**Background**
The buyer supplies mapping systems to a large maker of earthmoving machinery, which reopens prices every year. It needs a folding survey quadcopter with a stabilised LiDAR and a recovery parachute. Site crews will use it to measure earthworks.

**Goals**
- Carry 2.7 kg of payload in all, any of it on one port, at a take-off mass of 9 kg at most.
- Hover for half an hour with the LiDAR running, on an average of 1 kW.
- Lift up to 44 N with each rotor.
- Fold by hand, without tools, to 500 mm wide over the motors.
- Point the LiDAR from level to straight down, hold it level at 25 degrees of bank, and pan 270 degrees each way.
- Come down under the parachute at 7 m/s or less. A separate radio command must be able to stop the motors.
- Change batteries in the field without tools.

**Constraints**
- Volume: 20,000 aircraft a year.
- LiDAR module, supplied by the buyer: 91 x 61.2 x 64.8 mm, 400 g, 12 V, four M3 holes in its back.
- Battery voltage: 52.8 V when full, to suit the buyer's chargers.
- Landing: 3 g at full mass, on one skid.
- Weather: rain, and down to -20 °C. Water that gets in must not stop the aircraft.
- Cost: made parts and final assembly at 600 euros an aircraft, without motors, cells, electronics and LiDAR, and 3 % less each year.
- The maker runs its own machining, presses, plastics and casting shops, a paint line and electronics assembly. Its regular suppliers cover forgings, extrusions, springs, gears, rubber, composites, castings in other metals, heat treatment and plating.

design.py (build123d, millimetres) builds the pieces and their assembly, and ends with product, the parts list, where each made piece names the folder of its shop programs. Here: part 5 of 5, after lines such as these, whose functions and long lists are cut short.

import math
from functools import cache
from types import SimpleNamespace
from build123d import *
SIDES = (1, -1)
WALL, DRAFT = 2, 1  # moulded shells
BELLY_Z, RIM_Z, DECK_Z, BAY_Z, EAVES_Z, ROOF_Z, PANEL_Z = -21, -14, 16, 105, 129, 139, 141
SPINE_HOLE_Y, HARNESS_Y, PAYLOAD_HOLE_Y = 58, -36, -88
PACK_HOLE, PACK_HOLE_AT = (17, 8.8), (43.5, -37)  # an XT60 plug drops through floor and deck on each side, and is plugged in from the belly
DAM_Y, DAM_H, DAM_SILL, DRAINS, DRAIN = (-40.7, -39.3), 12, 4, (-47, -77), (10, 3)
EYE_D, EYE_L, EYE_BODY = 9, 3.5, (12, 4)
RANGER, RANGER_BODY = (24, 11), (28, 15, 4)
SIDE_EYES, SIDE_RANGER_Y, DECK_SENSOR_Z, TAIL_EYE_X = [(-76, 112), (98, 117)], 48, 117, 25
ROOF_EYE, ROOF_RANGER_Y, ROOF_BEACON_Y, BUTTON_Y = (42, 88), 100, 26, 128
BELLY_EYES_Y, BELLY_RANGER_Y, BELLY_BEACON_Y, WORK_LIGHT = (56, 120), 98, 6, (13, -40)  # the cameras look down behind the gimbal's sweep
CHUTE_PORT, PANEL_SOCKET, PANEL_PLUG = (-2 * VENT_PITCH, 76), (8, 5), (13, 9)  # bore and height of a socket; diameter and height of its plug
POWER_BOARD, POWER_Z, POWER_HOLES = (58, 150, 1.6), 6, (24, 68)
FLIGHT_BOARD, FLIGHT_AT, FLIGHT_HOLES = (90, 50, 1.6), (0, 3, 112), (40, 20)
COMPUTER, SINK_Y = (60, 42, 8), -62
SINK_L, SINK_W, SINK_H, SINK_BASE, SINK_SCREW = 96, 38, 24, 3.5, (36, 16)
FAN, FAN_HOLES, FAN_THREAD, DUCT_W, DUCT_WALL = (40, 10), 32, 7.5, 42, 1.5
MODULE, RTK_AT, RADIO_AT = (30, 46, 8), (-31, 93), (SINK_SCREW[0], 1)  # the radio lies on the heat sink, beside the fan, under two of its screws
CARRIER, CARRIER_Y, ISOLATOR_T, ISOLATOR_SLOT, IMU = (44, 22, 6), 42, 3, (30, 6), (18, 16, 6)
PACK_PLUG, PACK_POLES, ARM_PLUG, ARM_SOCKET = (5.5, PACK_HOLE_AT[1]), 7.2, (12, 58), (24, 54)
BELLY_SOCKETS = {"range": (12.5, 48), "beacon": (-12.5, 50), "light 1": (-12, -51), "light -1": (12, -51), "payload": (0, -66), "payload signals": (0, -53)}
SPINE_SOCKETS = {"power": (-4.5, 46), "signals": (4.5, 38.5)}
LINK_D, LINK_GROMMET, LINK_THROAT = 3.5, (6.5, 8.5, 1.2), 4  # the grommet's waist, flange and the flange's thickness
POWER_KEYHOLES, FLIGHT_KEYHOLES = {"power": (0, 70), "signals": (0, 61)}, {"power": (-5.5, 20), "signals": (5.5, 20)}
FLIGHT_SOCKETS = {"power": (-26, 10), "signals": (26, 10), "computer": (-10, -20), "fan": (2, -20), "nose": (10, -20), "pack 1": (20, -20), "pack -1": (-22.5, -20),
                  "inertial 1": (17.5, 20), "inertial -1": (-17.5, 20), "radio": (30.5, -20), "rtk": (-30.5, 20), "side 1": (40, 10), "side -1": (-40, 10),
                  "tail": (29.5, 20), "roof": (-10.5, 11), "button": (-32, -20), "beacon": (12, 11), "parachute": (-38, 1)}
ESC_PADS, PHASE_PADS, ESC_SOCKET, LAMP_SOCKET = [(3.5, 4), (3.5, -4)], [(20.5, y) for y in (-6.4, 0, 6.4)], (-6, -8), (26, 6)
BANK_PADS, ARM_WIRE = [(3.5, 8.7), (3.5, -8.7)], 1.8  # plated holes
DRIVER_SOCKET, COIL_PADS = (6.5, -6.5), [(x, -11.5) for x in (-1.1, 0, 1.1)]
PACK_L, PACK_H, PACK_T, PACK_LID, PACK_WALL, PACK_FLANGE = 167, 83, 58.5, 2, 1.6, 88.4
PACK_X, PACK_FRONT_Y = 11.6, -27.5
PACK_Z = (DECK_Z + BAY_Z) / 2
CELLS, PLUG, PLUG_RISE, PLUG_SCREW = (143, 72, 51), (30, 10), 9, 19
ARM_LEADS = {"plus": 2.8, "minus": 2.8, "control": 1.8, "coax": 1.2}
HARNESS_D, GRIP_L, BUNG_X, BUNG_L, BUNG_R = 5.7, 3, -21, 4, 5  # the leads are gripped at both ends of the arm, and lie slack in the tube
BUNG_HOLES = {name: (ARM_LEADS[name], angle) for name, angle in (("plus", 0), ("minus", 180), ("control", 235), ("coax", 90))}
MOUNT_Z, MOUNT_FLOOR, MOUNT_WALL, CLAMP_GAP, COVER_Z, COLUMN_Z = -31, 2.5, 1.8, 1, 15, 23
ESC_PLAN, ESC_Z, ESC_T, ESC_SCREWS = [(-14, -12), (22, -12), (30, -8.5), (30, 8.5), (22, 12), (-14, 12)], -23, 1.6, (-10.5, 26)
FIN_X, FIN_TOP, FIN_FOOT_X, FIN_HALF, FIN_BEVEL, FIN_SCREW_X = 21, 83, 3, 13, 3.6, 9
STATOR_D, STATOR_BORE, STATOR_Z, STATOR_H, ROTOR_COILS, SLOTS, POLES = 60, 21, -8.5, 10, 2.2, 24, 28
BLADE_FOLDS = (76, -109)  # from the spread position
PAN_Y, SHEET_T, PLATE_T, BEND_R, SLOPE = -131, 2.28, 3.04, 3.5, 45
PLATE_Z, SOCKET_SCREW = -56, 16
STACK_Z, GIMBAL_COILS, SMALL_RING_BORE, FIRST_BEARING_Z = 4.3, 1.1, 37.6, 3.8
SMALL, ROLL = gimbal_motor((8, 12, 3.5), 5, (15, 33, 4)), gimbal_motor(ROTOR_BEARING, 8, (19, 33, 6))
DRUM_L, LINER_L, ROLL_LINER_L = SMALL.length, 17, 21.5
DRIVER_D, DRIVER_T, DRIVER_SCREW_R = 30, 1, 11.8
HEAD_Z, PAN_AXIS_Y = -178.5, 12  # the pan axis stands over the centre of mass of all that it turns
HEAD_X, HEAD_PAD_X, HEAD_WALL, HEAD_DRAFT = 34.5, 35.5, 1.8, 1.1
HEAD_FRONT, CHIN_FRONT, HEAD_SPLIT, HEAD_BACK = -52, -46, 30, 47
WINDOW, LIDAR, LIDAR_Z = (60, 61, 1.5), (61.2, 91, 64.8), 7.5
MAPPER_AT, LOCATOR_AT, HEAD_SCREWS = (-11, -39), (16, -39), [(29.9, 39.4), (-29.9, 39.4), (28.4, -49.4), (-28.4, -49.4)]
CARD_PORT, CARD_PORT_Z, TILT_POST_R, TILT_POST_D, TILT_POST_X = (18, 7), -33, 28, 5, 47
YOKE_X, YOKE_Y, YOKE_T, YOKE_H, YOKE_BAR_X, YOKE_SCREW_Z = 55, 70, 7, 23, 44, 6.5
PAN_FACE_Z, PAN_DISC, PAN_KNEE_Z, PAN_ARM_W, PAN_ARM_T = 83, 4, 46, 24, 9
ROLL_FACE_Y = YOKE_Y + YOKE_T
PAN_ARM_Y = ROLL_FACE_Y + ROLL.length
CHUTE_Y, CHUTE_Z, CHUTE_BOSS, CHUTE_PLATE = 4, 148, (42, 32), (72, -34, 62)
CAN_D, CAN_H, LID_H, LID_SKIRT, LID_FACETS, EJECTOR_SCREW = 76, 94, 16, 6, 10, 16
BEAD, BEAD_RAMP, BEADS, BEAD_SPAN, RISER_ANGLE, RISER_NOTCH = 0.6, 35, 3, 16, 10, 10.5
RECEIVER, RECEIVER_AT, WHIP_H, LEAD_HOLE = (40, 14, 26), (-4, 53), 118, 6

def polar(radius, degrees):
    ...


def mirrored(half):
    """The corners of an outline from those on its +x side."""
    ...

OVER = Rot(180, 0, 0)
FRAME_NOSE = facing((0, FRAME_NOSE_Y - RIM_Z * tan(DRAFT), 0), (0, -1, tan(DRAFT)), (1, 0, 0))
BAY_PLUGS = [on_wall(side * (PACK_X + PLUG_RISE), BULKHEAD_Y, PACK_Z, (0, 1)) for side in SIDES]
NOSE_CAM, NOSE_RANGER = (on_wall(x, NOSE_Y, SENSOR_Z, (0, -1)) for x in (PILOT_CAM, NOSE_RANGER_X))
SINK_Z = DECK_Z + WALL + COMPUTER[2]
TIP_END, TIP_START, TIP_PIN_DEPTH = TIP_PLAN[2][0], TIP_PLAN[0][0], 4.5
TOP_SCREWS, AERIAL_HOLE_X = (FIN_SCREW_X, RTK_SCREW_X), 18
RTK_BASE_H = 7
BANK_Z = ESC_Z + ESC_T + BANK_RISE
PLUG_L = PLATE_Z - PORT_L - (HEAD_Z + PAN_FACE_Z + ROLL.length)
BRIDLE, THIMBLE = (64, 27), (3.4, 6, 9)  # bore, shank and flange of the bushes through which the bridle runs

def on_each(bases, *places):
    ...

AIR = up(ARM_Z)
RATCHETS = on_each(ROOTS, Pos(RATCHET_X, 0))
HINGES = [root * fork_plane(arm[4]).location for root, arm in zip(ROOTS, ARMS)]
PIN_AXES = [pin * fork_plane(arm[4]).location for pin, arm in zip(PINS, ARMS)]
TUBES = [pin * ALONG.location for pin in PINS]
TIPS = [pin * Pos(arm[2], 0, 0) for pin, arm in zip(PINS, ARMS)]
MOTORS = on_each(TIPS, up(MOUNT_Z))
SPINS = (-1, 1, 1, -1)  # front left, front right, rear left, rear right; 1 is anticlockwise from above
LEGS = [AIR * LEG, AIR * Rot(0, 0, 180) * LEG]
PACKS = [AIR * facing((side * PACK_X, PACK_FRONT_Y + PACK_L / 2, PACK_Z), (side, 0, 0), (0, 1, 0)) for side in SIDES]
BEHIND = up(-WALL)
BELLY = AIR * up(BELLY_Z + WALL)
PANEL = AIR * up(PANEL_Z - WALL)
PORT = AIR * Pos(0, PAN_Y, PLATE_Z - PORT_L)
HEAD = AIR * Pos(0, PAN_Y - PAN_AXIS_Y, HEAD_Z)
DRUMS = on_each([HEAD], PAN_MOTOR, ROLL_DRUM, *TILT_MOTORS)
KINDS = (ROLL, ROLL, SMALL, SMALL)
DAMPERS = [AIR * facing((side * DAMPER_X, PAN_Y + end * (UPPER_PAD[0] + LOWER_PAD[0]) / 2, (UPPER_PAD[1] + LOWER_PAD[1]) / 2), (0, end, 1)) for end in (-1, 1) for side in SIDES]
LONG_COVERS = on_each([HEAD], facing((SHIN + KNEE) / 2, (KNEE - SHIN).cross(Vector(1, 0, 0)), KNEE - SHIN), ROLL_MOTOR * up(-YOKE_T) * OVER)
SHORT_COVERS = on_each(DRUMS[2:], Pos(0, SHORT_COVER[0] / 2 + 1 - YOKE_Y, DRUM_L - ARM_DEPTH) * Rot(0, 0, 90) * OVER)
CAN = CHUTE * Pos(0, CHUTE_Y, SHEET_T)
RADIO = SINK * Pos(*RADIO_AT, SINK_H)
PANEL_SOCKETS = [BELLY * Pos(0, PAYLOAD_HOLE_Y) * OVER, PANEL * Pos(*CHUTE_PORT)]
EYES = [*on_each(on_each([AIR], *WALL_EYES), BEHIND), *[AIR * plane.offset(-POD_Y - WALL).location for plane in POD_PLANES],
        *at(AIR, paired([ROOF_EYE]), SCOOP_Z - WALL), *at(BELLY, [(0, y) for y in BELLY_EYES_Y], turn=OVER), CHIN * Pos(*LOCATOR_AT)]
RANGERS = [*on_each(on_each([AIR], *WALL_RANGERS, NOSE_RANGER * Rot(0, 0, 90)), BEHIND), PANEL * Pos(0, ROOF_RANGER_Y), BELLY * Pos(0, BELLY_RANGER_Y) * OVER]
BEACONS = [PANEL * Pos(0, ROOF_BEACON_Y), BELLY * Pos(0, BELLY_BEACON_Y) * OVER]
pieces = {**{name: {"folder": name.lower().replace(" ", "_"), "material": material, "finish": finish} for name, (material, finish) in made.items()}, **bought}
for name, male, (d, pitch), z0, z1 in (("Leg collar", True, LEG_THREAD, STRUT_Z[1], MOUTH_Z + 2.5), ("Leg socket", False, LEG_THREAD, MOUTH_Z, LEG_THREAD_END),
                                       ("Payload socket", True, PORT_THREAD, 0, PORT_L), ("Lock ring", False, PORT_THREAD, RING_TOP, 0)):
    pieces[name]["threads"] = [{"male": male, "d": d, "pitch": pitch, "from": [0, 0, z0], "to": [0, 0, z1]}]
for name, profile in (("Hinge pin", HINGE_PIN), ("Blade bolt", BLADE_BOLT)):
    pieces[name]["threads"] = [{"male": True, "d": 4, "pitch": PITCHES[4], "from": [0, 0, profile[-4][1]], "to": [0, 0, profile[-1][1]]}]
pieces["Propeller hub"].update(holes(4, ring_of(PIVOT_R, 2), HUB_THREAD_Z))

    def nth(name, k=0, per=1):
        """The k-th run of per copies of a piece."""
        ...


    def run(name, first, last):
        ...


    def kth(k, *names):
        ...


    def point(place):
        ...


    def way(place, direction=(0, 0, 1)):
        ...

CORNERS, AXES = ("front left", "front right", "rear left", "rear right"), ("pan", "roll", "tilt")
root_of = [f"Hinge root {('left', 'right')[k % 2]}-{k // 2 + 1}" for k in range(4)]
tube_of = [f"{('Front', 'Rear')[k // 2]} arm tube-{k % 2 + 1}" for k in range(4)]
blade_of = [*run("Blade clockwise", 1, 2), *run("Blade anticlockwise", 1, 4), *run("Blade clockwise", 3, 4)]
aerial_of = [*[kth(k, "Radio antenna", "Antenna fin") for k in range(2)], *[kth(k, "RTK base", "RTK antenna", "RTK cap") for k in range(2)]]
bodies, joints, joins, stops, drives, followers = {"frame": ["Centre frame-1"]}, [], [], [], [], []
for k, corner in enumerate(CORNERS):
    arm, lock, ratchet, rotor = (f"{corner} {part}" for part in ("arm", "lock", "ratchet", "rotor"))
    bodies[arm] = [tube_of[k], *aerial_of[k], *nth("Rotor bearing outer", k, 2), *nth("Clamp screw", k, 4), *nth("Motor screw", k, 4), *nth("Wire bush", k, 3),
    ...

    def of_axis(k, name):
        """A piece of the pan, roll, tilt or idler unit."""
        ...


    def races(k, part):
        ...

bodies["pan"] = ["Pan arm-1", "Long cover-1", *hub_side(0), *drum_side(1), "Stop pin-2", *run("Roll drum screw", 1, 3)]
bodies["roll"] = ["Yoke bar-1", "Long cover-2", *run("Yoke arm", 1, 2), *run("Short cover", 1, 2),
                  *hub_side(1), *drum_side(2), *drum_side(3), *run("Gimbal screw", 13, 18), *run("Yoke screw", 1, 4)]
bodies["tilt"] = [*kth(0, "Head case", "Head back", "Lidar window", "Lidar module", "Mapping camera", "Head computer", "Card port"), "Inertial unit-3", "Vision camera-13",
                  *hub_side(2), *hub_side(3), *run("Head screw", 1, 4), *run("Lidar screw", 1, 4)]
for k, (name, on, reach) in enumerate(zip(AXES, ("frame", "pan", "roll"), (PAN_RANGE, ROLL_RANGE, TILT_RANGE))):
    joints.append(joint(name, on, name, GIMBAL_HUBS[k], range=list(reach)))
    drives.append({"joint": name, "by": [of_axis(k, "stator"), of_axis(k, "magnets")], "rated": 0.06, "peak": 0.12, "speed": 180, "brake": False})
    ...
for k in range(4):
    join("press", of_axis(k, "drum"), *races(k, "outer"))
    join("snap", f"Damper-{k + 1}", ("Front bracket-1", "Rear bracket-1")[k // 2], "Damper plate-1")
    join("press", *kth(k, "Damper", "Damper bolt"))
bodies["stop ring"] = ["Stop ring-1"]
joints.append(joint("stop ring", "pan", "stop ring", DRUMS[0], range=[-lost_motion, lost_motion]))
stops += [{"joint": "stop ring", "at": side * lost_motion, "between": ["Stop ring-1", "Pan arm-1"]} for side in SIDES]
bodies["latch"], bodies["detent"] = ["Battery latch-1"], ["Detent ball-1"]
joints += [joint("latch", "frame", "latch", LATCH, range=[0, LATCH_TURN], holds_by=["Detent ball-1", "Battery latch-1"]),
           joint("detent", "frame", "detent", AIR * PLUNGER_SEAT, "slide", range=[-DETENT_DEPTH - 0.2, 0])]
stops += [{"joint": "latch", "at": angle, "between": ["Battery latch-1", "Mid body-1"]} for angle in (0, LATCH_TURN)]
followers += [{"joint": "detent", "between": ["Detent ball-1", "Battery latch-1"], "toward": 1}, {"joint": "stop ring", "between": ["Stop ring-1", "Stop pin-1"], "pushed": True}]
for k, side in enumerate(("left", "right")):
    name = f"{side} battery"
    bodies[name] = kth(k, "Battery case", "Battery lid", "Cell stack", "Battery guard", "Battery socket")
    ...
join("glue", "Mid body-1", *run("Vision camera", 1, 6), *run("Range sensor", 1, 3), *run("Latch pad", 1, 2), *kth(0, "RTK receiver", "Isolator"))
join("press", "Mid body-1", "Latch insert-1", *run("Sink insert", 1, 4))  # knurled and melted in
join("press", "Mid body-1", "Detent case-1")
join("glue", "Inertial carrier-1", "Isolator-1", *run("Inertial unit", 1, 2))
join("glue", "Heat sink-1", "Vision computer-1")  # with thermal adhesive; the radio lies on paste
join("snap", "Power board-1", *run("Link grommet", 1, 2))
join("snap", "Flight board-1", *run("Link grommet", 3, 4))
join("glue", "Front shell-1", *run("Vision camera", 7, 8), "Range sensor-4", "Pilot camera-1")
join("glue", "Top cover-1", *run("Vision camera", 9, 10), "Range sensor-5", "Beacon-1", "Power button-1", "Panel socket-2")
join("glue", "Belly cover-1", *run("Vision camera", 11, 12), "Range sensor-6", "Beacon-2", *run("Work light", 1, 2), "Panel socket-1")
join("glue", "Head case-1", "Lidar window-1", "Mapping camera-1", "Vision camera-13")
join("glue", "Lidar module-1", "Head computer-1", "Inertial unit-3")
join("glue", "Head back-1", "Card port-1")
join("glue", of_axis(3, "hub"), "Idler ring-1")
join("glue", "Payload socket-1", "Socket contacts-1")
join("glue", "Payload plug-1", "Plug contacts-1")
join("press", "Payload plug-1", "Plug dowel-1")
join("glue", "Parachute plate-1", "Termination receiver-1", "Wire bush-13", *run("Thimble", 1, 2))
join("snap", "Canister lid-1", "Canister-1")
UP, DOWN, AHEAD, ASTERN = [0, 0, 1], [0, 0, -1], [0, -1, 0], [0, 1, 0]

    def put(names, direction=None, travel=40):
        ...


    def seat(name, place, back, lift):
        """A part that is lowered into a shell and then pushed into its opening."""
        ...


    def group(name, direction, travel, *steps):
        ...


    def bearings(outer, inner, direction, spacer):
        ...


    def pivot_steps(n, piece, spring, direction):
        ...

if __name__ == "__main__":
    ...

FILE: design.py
    def arm_steps(k):
        out, corner, n = way(TUBES[k]), CORNERS[k], k + 1
        aerial, fixing = aerial_of[k], put(nth("Antenna screw", k, 2), DOWN)
        top = [put(aerial[0], UP), put(aerial[1], UP, 70), fixing] if k < 2 else [put(aerial[0], UP), fixing, put(aerial[1], UP), put(aerial[2], UP, 50)]
        motor = group(f"{corner} motor", DOWN, 30, put(f"Motor base-{n}"),
                      *[put(kth(2 * k + i, "Rotor bearing outer", "Rotor bearing inner"), end, 30) for i, end in enumerate((UP, DOWN))], put(f"Rotor stator-{n}", DOWN, 30),
                      *group(f"{corner} bell", DOWN, 40, put(f"Motor bell-{n}"), put(f"Motor shaft-{n}", DOWN), put(f"Rotor magnets-{n}", UP)), put(f"Circlip-{n}", UP, 15))
        tip = group(f"{corner} tip", DOWN, 40, put(f"Motor mount-{n}"), *motor, put([*nth("Motor screw", k, 4), *nth("Wire bush", k, 3)], UP, 50),
                    put([f"Tube dowel-{k + 5}", f"Gap pad-{n}"], UP), put(f"Speed controller-{n}", UP), put(f"Controller screw-{n}", UP),
                    put([*nth("Bank pin", k, 2), f"Bank spacer-{n}"], UP),
                    *group(f"{corner} bank", UP, 40, put(f"Capacitor board-{n}"), put(nth("Bus capacitor", k, 3), UP, 10)), put(f"Bank screw-{n}", UP),
                    *group(f"{corner} lamp", UP, 40, put(f"Lamp lens-{n}"), put(f"Arm lamp-{n}", way(TUBES[k], (0, 0, -1)), 15)))
        return [{"put": [f"Lock sleeve-{n}"], "turn": {"at": point(TUBES[k]), "axis": out, "angle": -90}, "from": out, "travel": 30},
                *group(f"{corner} arm", out, 80, put(f"Hinge tongue-{n}"), put(f"Tongue liner-{n}", out, 50), put(f"Grip ring-{n}", out, 20), put(tube_of[k], out),
                       put(kth(k, "Tube dowel", "Fold ring"), way(HINGES[k]), 15), put(f"Tube bung-{n}", out, 15), *tip, put(nth("Tip gasket", k, 2), UP, 20),
                       *group(f"{corner} cover", UP, 40, put(f"Tip cover-{n}"), *top), put(nth("Clamp screw", k, 4), UP)),
                put(f"Hinge pin-{n}", way(PIN_AXES[k])), put(f"Hinge nut-{n}", way(PIN_AXES[k], DOWN), 15),
                {"put": [f"Harness grommet-{n}"], "path": [way(TUBES[k], (0, 0, -38)), [0, 0, -40]]}]

    def leg_steps(k):
        n, along = k + 1, way(LEGS[k])
        return group(f"leg {n}", way(LEGS[k], DOWN), 30, put(f"Skid tee-{n}"), put(f"Skid-{n}", AHEAD, 200),
                     *[put(cap, way(LEGS[k], (0, end, 0)), 30) for cap, end in zip(nth("Foot cap", k, 2), SIDES)],
                     put(f"Leg strut-{n}", along), *group(f"collar {n}", along, 50, put(f"Leg collar-{n}"), put(f"Collar ring-{n}", along, 25)), put(f"Leg ferrule-{n}", along))

    def axis_steps(k):
        out, n = way(DRUMS[k]), k + 1
        hub = [put(of_axis(k, "hub"), out, 20), put(nth("Gimbal screw", k, 3), out, 25), put(of_axis(k, "magnets") if k < 3 else "Idler ring-1", out, 25)]
        drum = [put(of_axis(k, "drum")), *bearings(races(k, "outer"), races(k, "inner"), out, of_axis(k, "spacer"))]
        if k == 3:
            return [*hub, *group(f"drum {n}", out, 25, *drum)]
        pin = [put(f"Stop pin-{n}", way(DRUMS[k], AHEAD), 15)] if k < 2 else []
        return [*hub, *([put("Stop ring-1", out, 25)] if k == 0 else []),
                *group(f"drum {n}", out, 25, *drum, *pin, put(f"Coil sleeve-{n}", out, 15), put(of_axis(k, "stator"), way(DRUMS[k], DOWN), 20)), put(f"Circlip-{k + 5}", out, 15),
                put([f"Encoder magnet-{n}", of_axis(k, "liner")], out, 25), put(f"Gimbal driver-{n}", out, 15), put(nth("Driver screw", k, 2), out, 15)]

    def catch_steps(k):
        out, back = way(DAMPERS[k]), way(DAMPERS[k], DOWN)
        upper, lower = nth("Damper washer", k, 2)
        return [put(upper, out, 10), put(f"Damper bolt-{k + 1}", out, 38), put(lower, back, 12), put(f"Damper nut-{k + 1}", back, 12)]

    def yoke_steps(k):
        out = way(DRUMS[k + 2])
        return [put(f"Yoke arm-{k + 1}", out, 25), put([*nth("Gimbal screw", k + 4, 3), *nth("Yoke screw", k, 2)], out, 25)]

    def cover_step(name, place, aside):
        """A cover goes on when the leads lie in its channel."""
        return {"put": [name], "path": [way(place, (0, 0, 1.5)), [40 * v for v in aside]]}

    # The leads of each link are laid and plugged before the piece that covers them. An arm's plugs pass the root's open way before its grommet goes in.
    order = [
        put("Centre frame-1"),
        *[step for k in range(4) for step in group(f"root {k + 1}", DOWN, 40, put(root_of[k]), put(kth(k, "Ratchet case", "Ratchet ball"), way(RATCHETS[k]), 15))],
        put(run("Root screw", 1, 16), UP), *group("power board", DOWN, 40, put("Power board-1"), put(run("Link grommet", 1, 2), DOWN, 10)), put(run("Frame screw", 1, 4), DOWN),
        put(run("Leg tie", 1, 2), DOWN), put(run("Leg socket", 1, 2), DOWN), put(run("Leg screw", 1, 8), UP, 50),
        put("Front bracket-1", AHEAD), put(run("Front bracket screw", 1, 2), way(FRAME_NOSE), 25),
        *[{"put": [name], "path": [way(FRAME_NOSE, (0, 0, -6.7 if "washer" in name else -5.7)), [0, 0, -40]]} for name in (*run("Bracket washer", 1, 2), *run("Bracket nut", 1, 2))],
        *group("mid body", UP, 30, put("Mid body-1"), put("Latch insert-1", ASTERN, 25), put(kth(0, "Detent case", "Detent ball"), ASTERN, 25),
               put(run("Sink insert", 1, 4), UP, 120), put(run("Latch pad", 1, 2), ASTERN, 200),
               *[seat(f"Vision camera-{k + 1}", EYES[k], 5, 40) for k in range(6)], *[seat(f"Range sensor-{k + 1}", RANGERS[k], 4, 40) for k in range(3)],
               *[seat(f"Bay plug-{k + 1}", BAY_PLUGS[k], 14, 110) for k in range(2)], put(run("Plug screw", 1, 4), way(BAY_PLUGS[0]), 200)),
        put(run("Frame screw", 5, 10), UP, 130),
        *group("computer", UP, 130, put("Heat sink-1"), put("Vision computer-1", DOWN)), put(kth(0, "Sink baffle", "Radio module"), UP, 100), put(run("Sink screw", 1, 4), UP, 120),
        put("Fan-1", UP, 100), put("Fan duct-1", UP, 100), put(run("Fan screw", 1, 4), UP, 100),
        put("Flight board-1", UP), put(run("Cover screw", 1, 4), UP), put(run("Link grommet", 3, 4), UP, 10),
        put(kth(0, "RTK receiver", "Isolator"), UP), put("Inertial carrier-1", UP), put(run("Inertial unit", 1, 2), UP),
        *[step for k in range(4) for step in arm_steps(k)],
        *group("nose", AHEAD, 50, put("Front shell-1"), put(run("Vision camera", 7, 8), ASTERN, 50), put(["Range sensor-4", "Pilot camera-1"], way(NOSE_CAM, DOWN), 55)),
        put(run("Frame screw", 11, 12), AHEAD, 50),
        *group("roof", UP, 30, put("Top cover-1"), put([*run("Vision camera", 9, 10), "Range sensor-5", "Beacon-1", "Power button-1", "Panel socket-2"], DOWN, 25)),
        put(run("Cover screw", 5, 12), UP),
        *group("belly", DOWN, 20, put("Belly cover-1"), put([*run("Vision camera", 11, 12), "Range sensor-6", "Beacon-2", *run("Work light", 1, 2), "Panel socket-1"], UP, 25)),

        put([*run("Stub screw", 1, 12), *run("Frame screw", 13, 18)], DOWN, 20), put("Rear bracket-1", DOWN, 20), put(run("Rear bracket screw", 1, 4), DOWN, 25),
        *leg_steps(0), *leg_steps(1),
        *[put(nth("Damper", k, 2), way(DAMPERS[2 * k], DOWN), 25) for k in range(2)],
        *group("payload port", DOWN, 30, put("Damper plate-1"), put("Payload socket-1", DOWN), put(run("Socket screw", 1, 4), UP), put("Socket contacts-1", DOWN)),
        *[step for k in range(4) for step in catch_steps(k)], put("Panel plug-1", DOWN, 15),
        *group("gimbal", DOWN, 20, put("Head case-1"), put("Lidar window-1", AHEAD, 15), put(["Mapping camera-1", "Vision camera-13"], ASTERN, 90),
               *group("lidar", ASTERN, 100, put("Lidar module-1"), put(["Head computer-1", "Inertial unit-3"], DOWN, 20),
                      *group("head back", ASTERN, 30, put("Head back-1"), put("Card port-1", AHEAD, 30)), put(run("Lidar screw", 1, 4), ASTERN, 20)),
               put(run("Head screw", 1, 4), ASTERN), *axis_steps(2), *axis_steps(3), *yoke_steps(0)[:1], put(nth("Gimbal screw", 4, 3), way(DRUMS[2]), 25),
               put("Yoke bar-1", ASTERN, 20), put(nth("Yoke screw", 0, 2), way(DRUMS[2]), 25), *yoke_steps(1),
               *axis_steps(1), put("Pan arm-1", ASTERN, 30), put(run("Roll drum screw", 1, 3), ASTERN, 20), *axis_steps(0),
               *[cover_step(f"{size} cover-{k + 1}", places[k], [1, 0, 0] if (size, k) == ("Long", 0) else DOWN) for size, places in (("Long", LONG_COVERS), ("Short", SHORT_COVERS)) for k in range(2)],
               *group("lock ring", UP, 25, put("Lock ring-1"), put("Port ring-1", UP, 15)),
               *group("plug", UP, 25, put("Payload plug-1"), put(["Plug dowel-1", "Plug contacts-1"], UP, 20)), put(run("Pan drum screw", 1, 3), UP, 25)),
        *[step for k, corner in enumerate(CORNERS) for step in (
            put(f"Propeller hub-{k + 1}", DOWN, 20), put(nth("Hub screw", k, 2), DOWN, 25),
            *[step for n in ((2 * k, 2 * k + 1) if SPINS[k] > 0 else (2 * k + 1, 2 * k)) for step in pivot_steps(n, blade_of[n], f"Wave washer-{n + 1}", DOWN)],
            put(f"Hub strap-{k + 1}", DOWN, 30), put(nth("Blade bolt", k, 2), DOWN, 30))],
        *group("parachute", UP, 20, put("Parachute plate-1"), put("Wire bush-13", DOWN, 10), put(["Canister-1", "Termination receiver-1", *run("Thimble", 1, 2)], UP), put("Ejector-1", UP, 110),
               put(run("Ejector screw", 1, 4), DOWN, 20), put("Canopy-1", UP, 90), put("Canister lid-1", UP, 20)), put(run("Frame screw", 19, 22), UP, 20), put("Panel plug-2", UP, 15),
        *[step for k in range(2) for step in group(f"battery {k + 1}", ASTERN, 190, put(f"Battery lid-{k + 1}"), put(kth(k, "Cell stack", "Battery socket"), way(PACKS[k]), 20),
                                                   put(f"Battery guard-{k + 1}", way(PACKS[k])), put(f"Battery case-{k + 1}", way(PACKS[k]), 70))],
        put("Latch washer-1", ASTERN, 30), *pivot_steps(8, "Battery latch-1", "Latch spring-1", ASTERN), put("Blade bolt-9", ASTERN, 30),
    ]

    # ------------------------------------------------------------ electrics
    # Rails
    #   52.8 V, 68 A peak   two packs, each behind its own guard -> bay plugs -> XT60 -> power board -> a pair of wires to each capacitor bank and speed controller, which limits itself to 17 A
    #   braking, 40 A peak  the same way back into the cells. In flight a guard's two MOSFETs are both on; it blocks as a diode only while its pack stands over 0.5 V below the other.
    #                       Each speed controller reads the bus, and eases its braking from 55 V to none at 57 V, below the surge diode.
    #   12 V, 3 A           power board -> flight board, vision computer, fan, beacons, work lights
    #   12 V, 5 A           power board -> payload port -> three gimbal drivers (0.5 A each, 1 A peak) and the head computer (1.6 A), which feeds LiDAR, cameras and inertial unit
    #   5 V, 3 A            power board -> flight board -> a resettable fuse each for radio, RTK receiver, range sensors and parachute
    #   5 V core, 1 A       a converter of its own -> flight board, where the 5 V backs it up through a diode -> the 3.3 V of the processor, and a fuse for each inertial unit
    # Drives and inputs
    #   rotor motors        three phase wires from the speed controller in the same tip, which also feeds the arm lamp; commands come in the arm's control lead, by a CAN that serves nothing else
    #   gimbal motors       three phase wires through the drum from the driver on its back, whose sensor reads the ring magnet; commands come by the second CAN, which the range sensors share
    #   cameras             micro-coax to the vision computer; antennas by coax to radio and RTK receiver
    #   video               Ethernet from the head computer through the port to the vision computer, and from there to the radio; the survey is recorded on the head's card
    #   time pulse          RTK receiver -> flight board -> power board -> payload port -> head computer
    #   power button        flight board, which wakes the packs through their data leads, each on a bus of its own
    #   stop                a train of pulses from the termination receiver or the ejector's trigger pulls ENABLE low, which switches off the gate drivers' supply in each arm;
    #                       no short or break in the parachute's lead can give it. Every plug that the motors depend on latches (JST GH).
    RED, DARK_LEAD, WHITE, GREY = "#b3261e rubber", "black rubber", "#d8d8d2 rubber", "#8c8f94 rubber"
    cables = []

    def on(body, base, *points):
        return [(body, (base * Pos(*p)).position) for p in points]

    def fixed(*points):
        return on("frame", AIR, *points)

    def lead(d, finish, *corners):
        """A cable along straight runs, each corner rounded to a little over three diameters."""
        runs = [(b[1] - a[1]).normalized() for a, b in zip(corners, corners[1:])]
        through = [(*corners[0], runs[0])]
        for (body, corner), before, after in zip(corners[1:], runs, runs[1:]):
            reach = 3.2 * d * math.tan(math.radians(before.get_angle(after)) / 2)
            through += [(body, corner - before * reach, before), (body, corner + after * reach, after)] if reach > 0.05 else [(body, corner, after)]
        through.append((*corners[-1], runs[-1]))
        cables.append({"d": d, "finish": finish, "through": [[body, [round(v, 2) for v in p], [round(v, 3) for v in heading]] for body, p, heading in through]})

    def power_pad(x, y, drop=0):
        """A point under the power board, which hangs face down."""
        return -x, y, POWER_Z - POWER_BOARD[2] - drop

    def to_flight(name, lane):
        """The last two corners of a lead that drops into a socket of the flight board."""
        x, y = FLIGHT_SOCKETS[name]
        return fixed((x, y + FLIGHT_AT[1], lane), (x, y + FLIGHT_AT[1], FLIGHT_AT[2] + FLIGHT_BOARD[2]))

    def out_of(place, depth, run, body="frame"):
        """The first two corners of a lead that leaves the back of a part."""
        return on(body, place, (0, 0, -depth), (0, 0, -depth - run))

    for side, plug in zip(SIDES, on_each([AIR], *BAY_PLUGS)):
        for i, finish in zip(SIDES, (RED, DARK_LEAD)):
            x, y, z, pole = side * (PACK_HOLE_AT[0] + 4.2 - 2.1 * i * side), PACK_HOLE_AT[1] + 2, PACK_Z - 8 - 2.5 * i * side, PACK_PLUG[1] + side * i * PACK_POLES / 2
            lead(4, finish, *fixed((side * (PACK_X + PLUG_RISE + PLUG[1] / 2 + 1), y, z), (x, y, z), (x, y, 0.2), (side * 30, pole, 0.2), power_pad(-side * PACK_PLUG[0], pole, 2)))
        lead(1.4, WHITE, *on("frame", plug, (-side * 4.5, 10, -6), (-side * 4.5, 10, -11)), *fixed((side * 25, -40, 124)), *to_flight(f"pack {side}", 124))
    for name, pack in zip(("left battery", "right battery"), PACKS):
        for side, finish in zip(SIDES, (RED, DARK_LEAD)):
            lead(0.5, finish, *on(name, pack, (15.5 - PACK_L / 2, side * 33, 36), (12 - PACK_L / 2, side * 33, 36), (12 - PACK_L / 2, side * 30, 36)))
            lead(3, finish, *on(name, pack, (10.4 - PACK_L / 2, side * 8, 18), (10.4 - PACK_L / 2, side * 8, 16)))

    # Arms: two power wires, a control lead and a coax pass the hinge pin on the side to which the arm folds.
    for k, corner in enumerate(CORNERS):
        arm, side, end = f"{corner} arm", SIDES[k % 2], SIDES[k < 2]

        def along_arm(name, inner, outer, leaves):
            """Through the grommet at inner, past the pin at outer, and through the bung to this far beyond it."""
            y, z = polar(BUNG_R, BUNG_HOLES[name][1])
            return [*on("frame", HINGES[k], (-54, *inner), (-12, *inner)), *on(arm, HINGES[k], (-2, *outer), (60, *outer)), *on(arm, TIPS[k], (-60, y, z), (BUNG_X + BUNG_L + leaves, y, z))]

        def down_to(x, y, top, board_z):
            return on(arm, TIPS[k], (x, y, top), (x, y, board_z + ESC_T))

        for i, name, finish, pad in zip(SIDES, ("plus", "minus"), (RED, DARK_LEAD), BANK_PADS):
            x = side * ARM_PLUG[0] + i * 2.5
            lead(ARM_LEADS[name], finish, *fixed((x, end * ARM_PLUG[1], 3), (x, end * (ARM_PLUG[1] + 24), 1)), *along_arm(name, (-0.35, i * 1.4), (4.05, i * 1.5), 2), *down_to(*pad, 0, BANK_Z))
        socket = (-side * ARM_SOCKET[0], end * ARM_SOCKET[1])
        lead(ARM_LEADS["control"], WHITE, *fixed(power_pad(*socket), power_pad(*socket, 13), (side * 28, end * 92, -4)), *along_arm("control", (1.8, 0.7), (6.45, 1.1), 2), *down_to(*ESC_SOCKET, -4, ESC_Z))
        if k < 2:
            x, z = side * 9, SINK_Z + SINK_H + 4 + side * 1.5
            source = [(RADIO_AT[0] - MODULE[0] / 2, -39.2, z), (x, -39.2, z), (x, HARNESS_Y - 1, 30), (x, HARNESS_Y - 1, 9.5)]
        else:
            x, y = side * 3.5, SPINE_HOLE_Y + 15
            source = [(RTK_AT[0] + MODULE[0] / 2, 78 + side * 3, 111), (x, 78 + side * 3, 111), (x, y, 40), (x, y, 9.5)]
        aerial = [(AERIAL_HOLE_X, 0, COLUMN_Z + RTK_BASE_H)] if k > 1 else [(AERIAL_HOLE_X, 0, 29), (FIN_X + 0.7, 0, 38)]
        lead(ARM_LEADS["coax"], GREY, *fixed(*source, (side * 13, end * 84, 9.5)), *along_arm("coax", (1.6, -0.8), (6.45, -1.1), AERIAL_HOLE_X - BUNG_X - BUNG_L), *on(arm, TIPS[k], *aerial))
        for x, y in PHASE_PADS:
            lead(2.8, DARK_LEAD, *on(arm, TIPS[k], (x, y, ESC_Z), (x, y, MOUNT_Z + STATOR_Z + ROTOR_COILS)))
        lead(1.2, WHITE, *on(arm, TIPS[k], (TIP_END - 1.2, 0, 2), (LAMP_SOCKET[0], 0, 2), (*LAMP_SOCKET, -8), (*LAMP_SOCKET, ESC_Z + ESC_T)))

    # Body
    SILL_Z, SINK_BACK, SHAFT_X = DECK_Z + WALL + DAM_SILL + 2, SINK_Y + COMPUTER[1] / 2, SINK_L / 2 + 6
    for name, finish in (("power", DARK_LEAD), ("signals", GREY)):
        socket, low, x, y = SPINE_SOCKETS[name], POWER_KEYHOLES[name], FLIGHT_KEYHOLES[name][0], FLIGHT_KEYHOLES[name][1] + FLIGHT_AT[1]
        lead(LINK_D, finish, *fixed(power_pad(*socket), power_pad(*socket, 12.5), power_pad(*low, 12.5), (*low, 30), (x, y, 96), (x, y, 126.5)), *to_flight(name, 126.5))
    lead(2, DARK_LEAD, *fixed((-8.5, SINK_BACK, SILL_Z), (-8.5, -34, SILL_Z), (-10, -34.5, 128)), *to_flight("computer", 128))
    lead(1.2, RED, *fixed((8, SINK_Y + FAN[0] / 2, 57), (8, -36, 57), (8, -36, 124)), *to_flight("fan", 124))
    lead(1.6, RED, *on("frame", RADIO, (0, 16, MODULE[2])), *fixed((RADIO_AT[0], SINK_Y + RADIO_AT[1] + 16, 124)), *to_flight("radio", 124))
    lead(1.2, GREY, *on("frame", RADIO, (MODULE[0] / 2, 3.5, 4), (MODULE[0] / 2 + 5, 3.5, 4)), *fixed((SHAFT_X + 2, SINK_Y + 4.5, 22), (COMPUTER[0] / 2, SINK_Y + 4.5, 22)))
    lead(1.6, GREY, *fixed((RTK_AT[0], 76, 115), (RTK_AT[0], 76, 126)), *to_flight("rtk", 126))
    lead(1.6, DARK_LEAD, *out_of(PANEL_SOCKETS[1], 3, 6.5), *to_flight("parachute", 129.5))
    for side in SIDES:
        lead(1.2, WHITE, *fixed((side * 12, CARRIER_Y, 119), (side * 12, CARRIER_Y, 125)), *to_flight(f"inertial {side}", 125))
    for name, k, corners in (("side 1", 0, [(50, SIDE_RANGER_Y - 10, 127)]), ("side -1", 1, [(-50, SIDE_RANGER_Y - 10, 127)]), ("tail", 2, [(8, 120, 127), (8, 60, 127)]),
                             ("nose", 3, [(27, -92, 113), (27, -80, 114), (29, -50, 127), (29, -31, 127)]), ("roof", 4, [(-8, 60, 127)])):
        lead(1.2, WHITE, *out_of(RANGERS[k], RANGER_BODY[2], 7), *fixed(*corners), *to_flight(name, 127))
    lead(1.2, RED, *out_of(BEACONS[0] * Pos(5, 0), 3, 8), *to_flight("beacon", 128))
    lead(1.2, WHITE, *out_of(PANEL * Pos(0, BUTTON_Y), 3, 10), *fixed((-12, 110, 126), (-12, 50, 126)), *to_flight("button", 126))
    for name, place, depth in (("range", RANGERS[5], RANGER_BODY[2]), ("beacon", BEACONS[1], 3),
                               *[(f"light {side}", BELLY * Pos(side * WORK_LIGHT[0], WORK_LIGHT[1]) * OVER, 3) for side in SIDES]):
        socket = BELLY_SOCKETS[name]
        lead(1.2, WHITE, *out_of(place, depth, 6), *fixed(power_pad(*socket, 13), power_pad(*socket)))
    # Cameras on the left and on the right, the straight run behind each, its corners, and the height at which it turns down to the computer
    eye_leads = [((6, 7), 14, [(24, -94, 108), (26, -76, 108)], 90), ((0, 2), 8, [], 90), ((8, 9), 8, [(43, -30, 124.5)], 124.5),
                 ((1, 3), 8, [(46, 80, 123), (44, -30, 123)], 123), ((4, 5), 8, [(25, 122, 120), (47, 105, 121.5), (45, -30, 121.5)], 121.5)]
    for lane, (eyes, straight, corners, top) in enumerate(eye_leads):
        y = SINK_Y + 1.8 * (lane - 2.5)
        for k, side in zip(eyes, SIDES):
            way_down = [*corners, (SHAFT_X, y, top), (SHAFT_X, y, 22), (COMPUTER[0] / 2, y, 22)]
            lead(1, GREY, *out_of(EYES[k], EYE_BODY[1], straight), *fixed(*[(side * x, y, z) for x, y, z in way_down]))
    lead(1, GREY, *out_of(AIR * NOSE_CAM * BEHIND, 14, 8),
         *fixed((-26.5, -94, 102), (-26.5, -76, 102), (-SHAFT_X, SINK_Y + 4.5, 86), (-SHAFT_X, SINK_Y + 4.5, 22), (-COMPUTER[0] / 2, SINK_Y + 4.5, 22)))
    for k, x, corners in ((10, -6, [(0, BELLY_EYES_Y[0], -11.5), (-6, 84, -11.5), (-6, 84, 11.5)]), (11, 6, [(0, BELLY_EYES_Y[1], -4), (6, 90, -4), (6, 80, 11.5)])):
        lead(1, GREY, *out_of(EYES[k], EYE_BODY[1], 0)[:1], *fixed(*corners, (x, -35.5, 10.5), (x, -35.5, SILL_Z), (x, SINK_BACK, SILL_Z)))

    # Payload: power, signals and Ethernet meet at a socket in the belly; the port's lead plugs into it from outside.
    # From the port the leads run through the hollow shafts and the covered channels of the links, where they lie loose and twist with each axis as far as its stops.
    # The pan's sensor reads one turn only, so at switch-on the pan finds its stop and counts from there.
    for d, finish, x, name, level in ((3, RED, 0, "payload", -6), (1.6, WHITE, 3.5, "payload signals", -10)):
        lead(d, finish, *fixed((x, PAYLOAD_HOLE_Y, BELLY_Z + WALL + 3), (x, PAYLOAD_HOLE_Y, level), (*BELLY_SOCKETS[name], level), power_pad(*BELLY_SOCKETS[name])))
    lead(1.6, GREY, *fixed((-3.5, PAYLOAD_HOLE_Y, BELLY_Z + WALL + 3), (-3.5, PAYLOAD_HOLE_Y, 10.5), (0, -35.5, 10.5), (0, -35.5, SILL_Z), (0, SINK_BACK, SILL_Z)))
    lead(4, DARK_LEAD, *fixed((0, PAYLOAD_HOLE_Y - PANEL_PLUG[0] / 2, -29.5), (0, PAN_Y, -37), (0, PAN_Y, PLATE_Z)))
    # Five leads of 1.2 mm share the way: one to each of the roll and tilt drivers, and to the head two AWG 24 wires and a micro-coax bundle for Ethernet and the time pulse.
    CONTACTS_Z, DISH_Z, FINE = ROLL.length + PLUG_L - 3, DRUM_L + 1, 1.2

    def down_the_pan_arm(x, y, lane):
        """From the place (x, y) in the hollow shaft to a lane of the arm's channel."""
        return [*on("frame", DRUMS[0], (x, y, CONTACTS_Z), (x, y, ROLL.ledge)),
                *on("pan", HEAD, (x, PAN_AXIS_Y + y, PAN_FACE_Z - 7), (lane, PAN_AXIS_Y + 23.5, PAN_FACE_Z - 7), (lane, PAN_ARM_Y + 1, PAN_KNEE_Z - 5))]

    def round_the_yoke(entry, lane, rise):
        """Into the roll shaft at entry (x, z), and on in a lane of the yoke's channels."""
        x, z = entry
        return [*on("pan", HEAD, (x, PAN_ARM_Y + 1, z), (x, ROLL_FACE_Y + ROLL.ledge - 3, z)),
                *on("roll", HEAD, (-lane, ROLL_FACE_Y, rise), (-lane, YOKE_Y + 1.2 + lane, rise), (47 + lane / 3, YOKE_Y + 1.2 + lane, rise), (50 + lane, 55, rise), (50 + lane, 31, rise), (HEAD_PAD_X + DISH_Z, 22, rise + 2 * lane))]

    def to_driver(body, k):
        return on(body, DRUMS[k], (2.5, -12, KINDS[k].length + 1), (DRIVER_SOCKET[0], DRIVER_SOCKET[1] - 2, KINDS[k].ledge + DRIVER_T + 0.6))

    lead(FINE, WHITE, *on("frame", DRUMS[0], (2.2, -2.6, CONTACTS_Z), (*DRIVER_SOCKET, ROLL.ledge + DRIVER_T)))
    lead(FINE, WHITE, *down_the_pan_arm(-0.6, -0.8, -2.5), *to_driver("pan", 1))
    lead(FINE, WHITE, *down_the_pan_arm(0.6, -0.8, 2.5), *round_the_yoke((0, -1), 1.3, 0), *to_driver("roll", 2))
    for step, finish in ((-1.25, RED), (0, GREY), (1.25, DARK_LEAD)):
        lead(FINE, finish, *down_the_pan_arm(step, 0.4, step), *round_the_yoke((step, 0.3), 0, step), *on("roll", HEAD, (HEAD_PAD_X + DISH_Z, 0, step), (HEAD_PAD_X + 12, 0, step)),
             *on("tilt", HEAD, (HEAD_PAD_X + 2, step, 0.8), (31.4, step, 0.8), (31.4, step, -19), (22, 2 + step, -34.5), (3, 2 + step, -34.5)))
    for drum, kind, body in zip(DRUMS, KINDS, ("frame", "pan", "roll")):
        for x, y in COIL_PADS:
            lead(0.7, DARK_LEAD, *on(body, drum, (x, y, kind.ledge), (x, y, STACK_Z + kind.stack[2] + GIMBAL_COILS)))
    for corners in ([(-10, 26, -31), (-10, 32, -31), (-10, 32, LIDAR_Z - LIDAR[2] / 2)], [(-10, -4, -33), (-10, 0, -33)], [(5, 13, -28), (3, 13, -28)],
                    [(0, 26, CARD_PORT_Z), (0, HEAD_BACK - HEAD_WALL - 12, CARD_PORT_Z)],
                    [(LOCATOR_AT[0], CHIN_FRONT + HEAD_WALL + EYE_BODY[1], LOCATOR_AT[1]), (LOCATOR_AT[0], 6, -35), (3, 6, -35)]):
        lead(1, GREY, *on("tilt", HEAD, *corners))

    # Parachute: two leads to one plug in the roof, and the bridle, which passes round the whole body, so that the opening shock lifts the frame from below.
    (PLUG_X, PLUG_Y), UNDER, DECK = CHUTE_PORT, CHUTE_Z - 3.5, CHUTE_Z + SHEET_T
    lead(1.4, DARK_LEAD, *fixed((0, CHUTE_Y, DECK + WALL), (0, CHUTE_Y, UNDER), (PLUG_X, 14, UNDER), (PLUG_X, 62, UNDER), (PLUG_X, PLUG_Y - PANEL_PLUG[0] / 2, UNDER + 2)))
    lead(1.6, DARK_LEAD, *fixed((RECEIVER_AT[0] - RECEIVER[0] / 2, RECEIVER_AT[1], DECK + 16), (-60, RECEIVER_AT[1], DECK + 16), (-60, RECEIVER_AT[1], CHUTE_Z),
                                (-30, PLUG_Y, CHUTE_Z), (PLUG_X - PANEL_PLUG[0] / 2, PLUG_Y, CHUTE_Z)))
    EYE_Y = CHUTE_Y + BRIDLE[1]
    way_down = [(BRIDLE[0], EYE_Y, DECK), (BRIDLE[0], EYE_Y, 137), (74, EYE_Y, 108), (74, EYE_Y, -8), (64, EYE_Y, -19.5), (28, EYE_Y, BELLY_Z - 2)]
    lead(2.5, DARK_LEAD, *fixed(*mirrored(way_down)))
    turns = [(polar(CAN_D / 2 + 3, angle), rise) for angle, rise in ((RISER_ANGLE, 58), (-25, 42), (-60, 26), (-95, 20), (-130, 26), (-165, 42), (-200, 58))]
    lead(2.5, WHITE, *fixed((BRIDLE[0], EYE_Y, DECK), (BRIDLE[0], EYE_Y, DECK + 5), *[(x, CHUTE_Y + y, DECK + rise) for (x, y), rise in turns],
                            (-BRIDLE[0], EYE_Y, DECK + 5), (-BRIDLE[0], EYE_Y, DECK)))
    RISER_Z = CAN_H - RISER_NOTCH + 2.2
    lead(2.5, WHITE, *on("frame", CAN * Rot(0, 0, RISER_ANGLE), (CAN_D / 2 - 3.6, 0, RISER_Z), (CAN_D / 2 + 6, 0, RISER_Z), (CAN_D / 2 + 4.5, 0, 57)))

    spread = {f"{corner} blade {i + 1}": -fold for corner in CORNERS for i, fold in enumerate(BLADE_FOLDS)}

    def flying(turns, **gimbal):
        return {"move": {**{f"{corner} rotor": 360 * turns for corner in CORNERS}, **gimbal}, "seconds": 1.3, "steady": True}

    product = {
        "name": "LiDAR survey quadcopter",
        "yearly": 20000,
        "pieces": pieces, "bodies": bodies, "joins": joins, "joints": joints, "stops": stops, "followers": followers,
        "drives": drives, "cables": cables, "order": order,
        "balances": True,
        "tools": [{"on": "Payload socket-1", "at": point(PORT), "payload_kg": 2.7}],  # the whole aircraft's payload, put on its one port
        "show": [{"move": spread, "seconds": 1}, flying(3, tilt=90), flying(7, pan=200, roll=20), flying(11, pan=-130, roll=-20, tilt=45), flying(14, pan=0, roll=0, tilt=0)],
        "spec": {"grams": 8150, "volts": 52.8, "watts": 1000, "run_hours": 0.5,
                 "loads": [{"on": f"Motor base-{k + 1}", "newtons": 44, "way": UP, "at": point(MOTORS[k])} for k in (0, 2)]},
    }
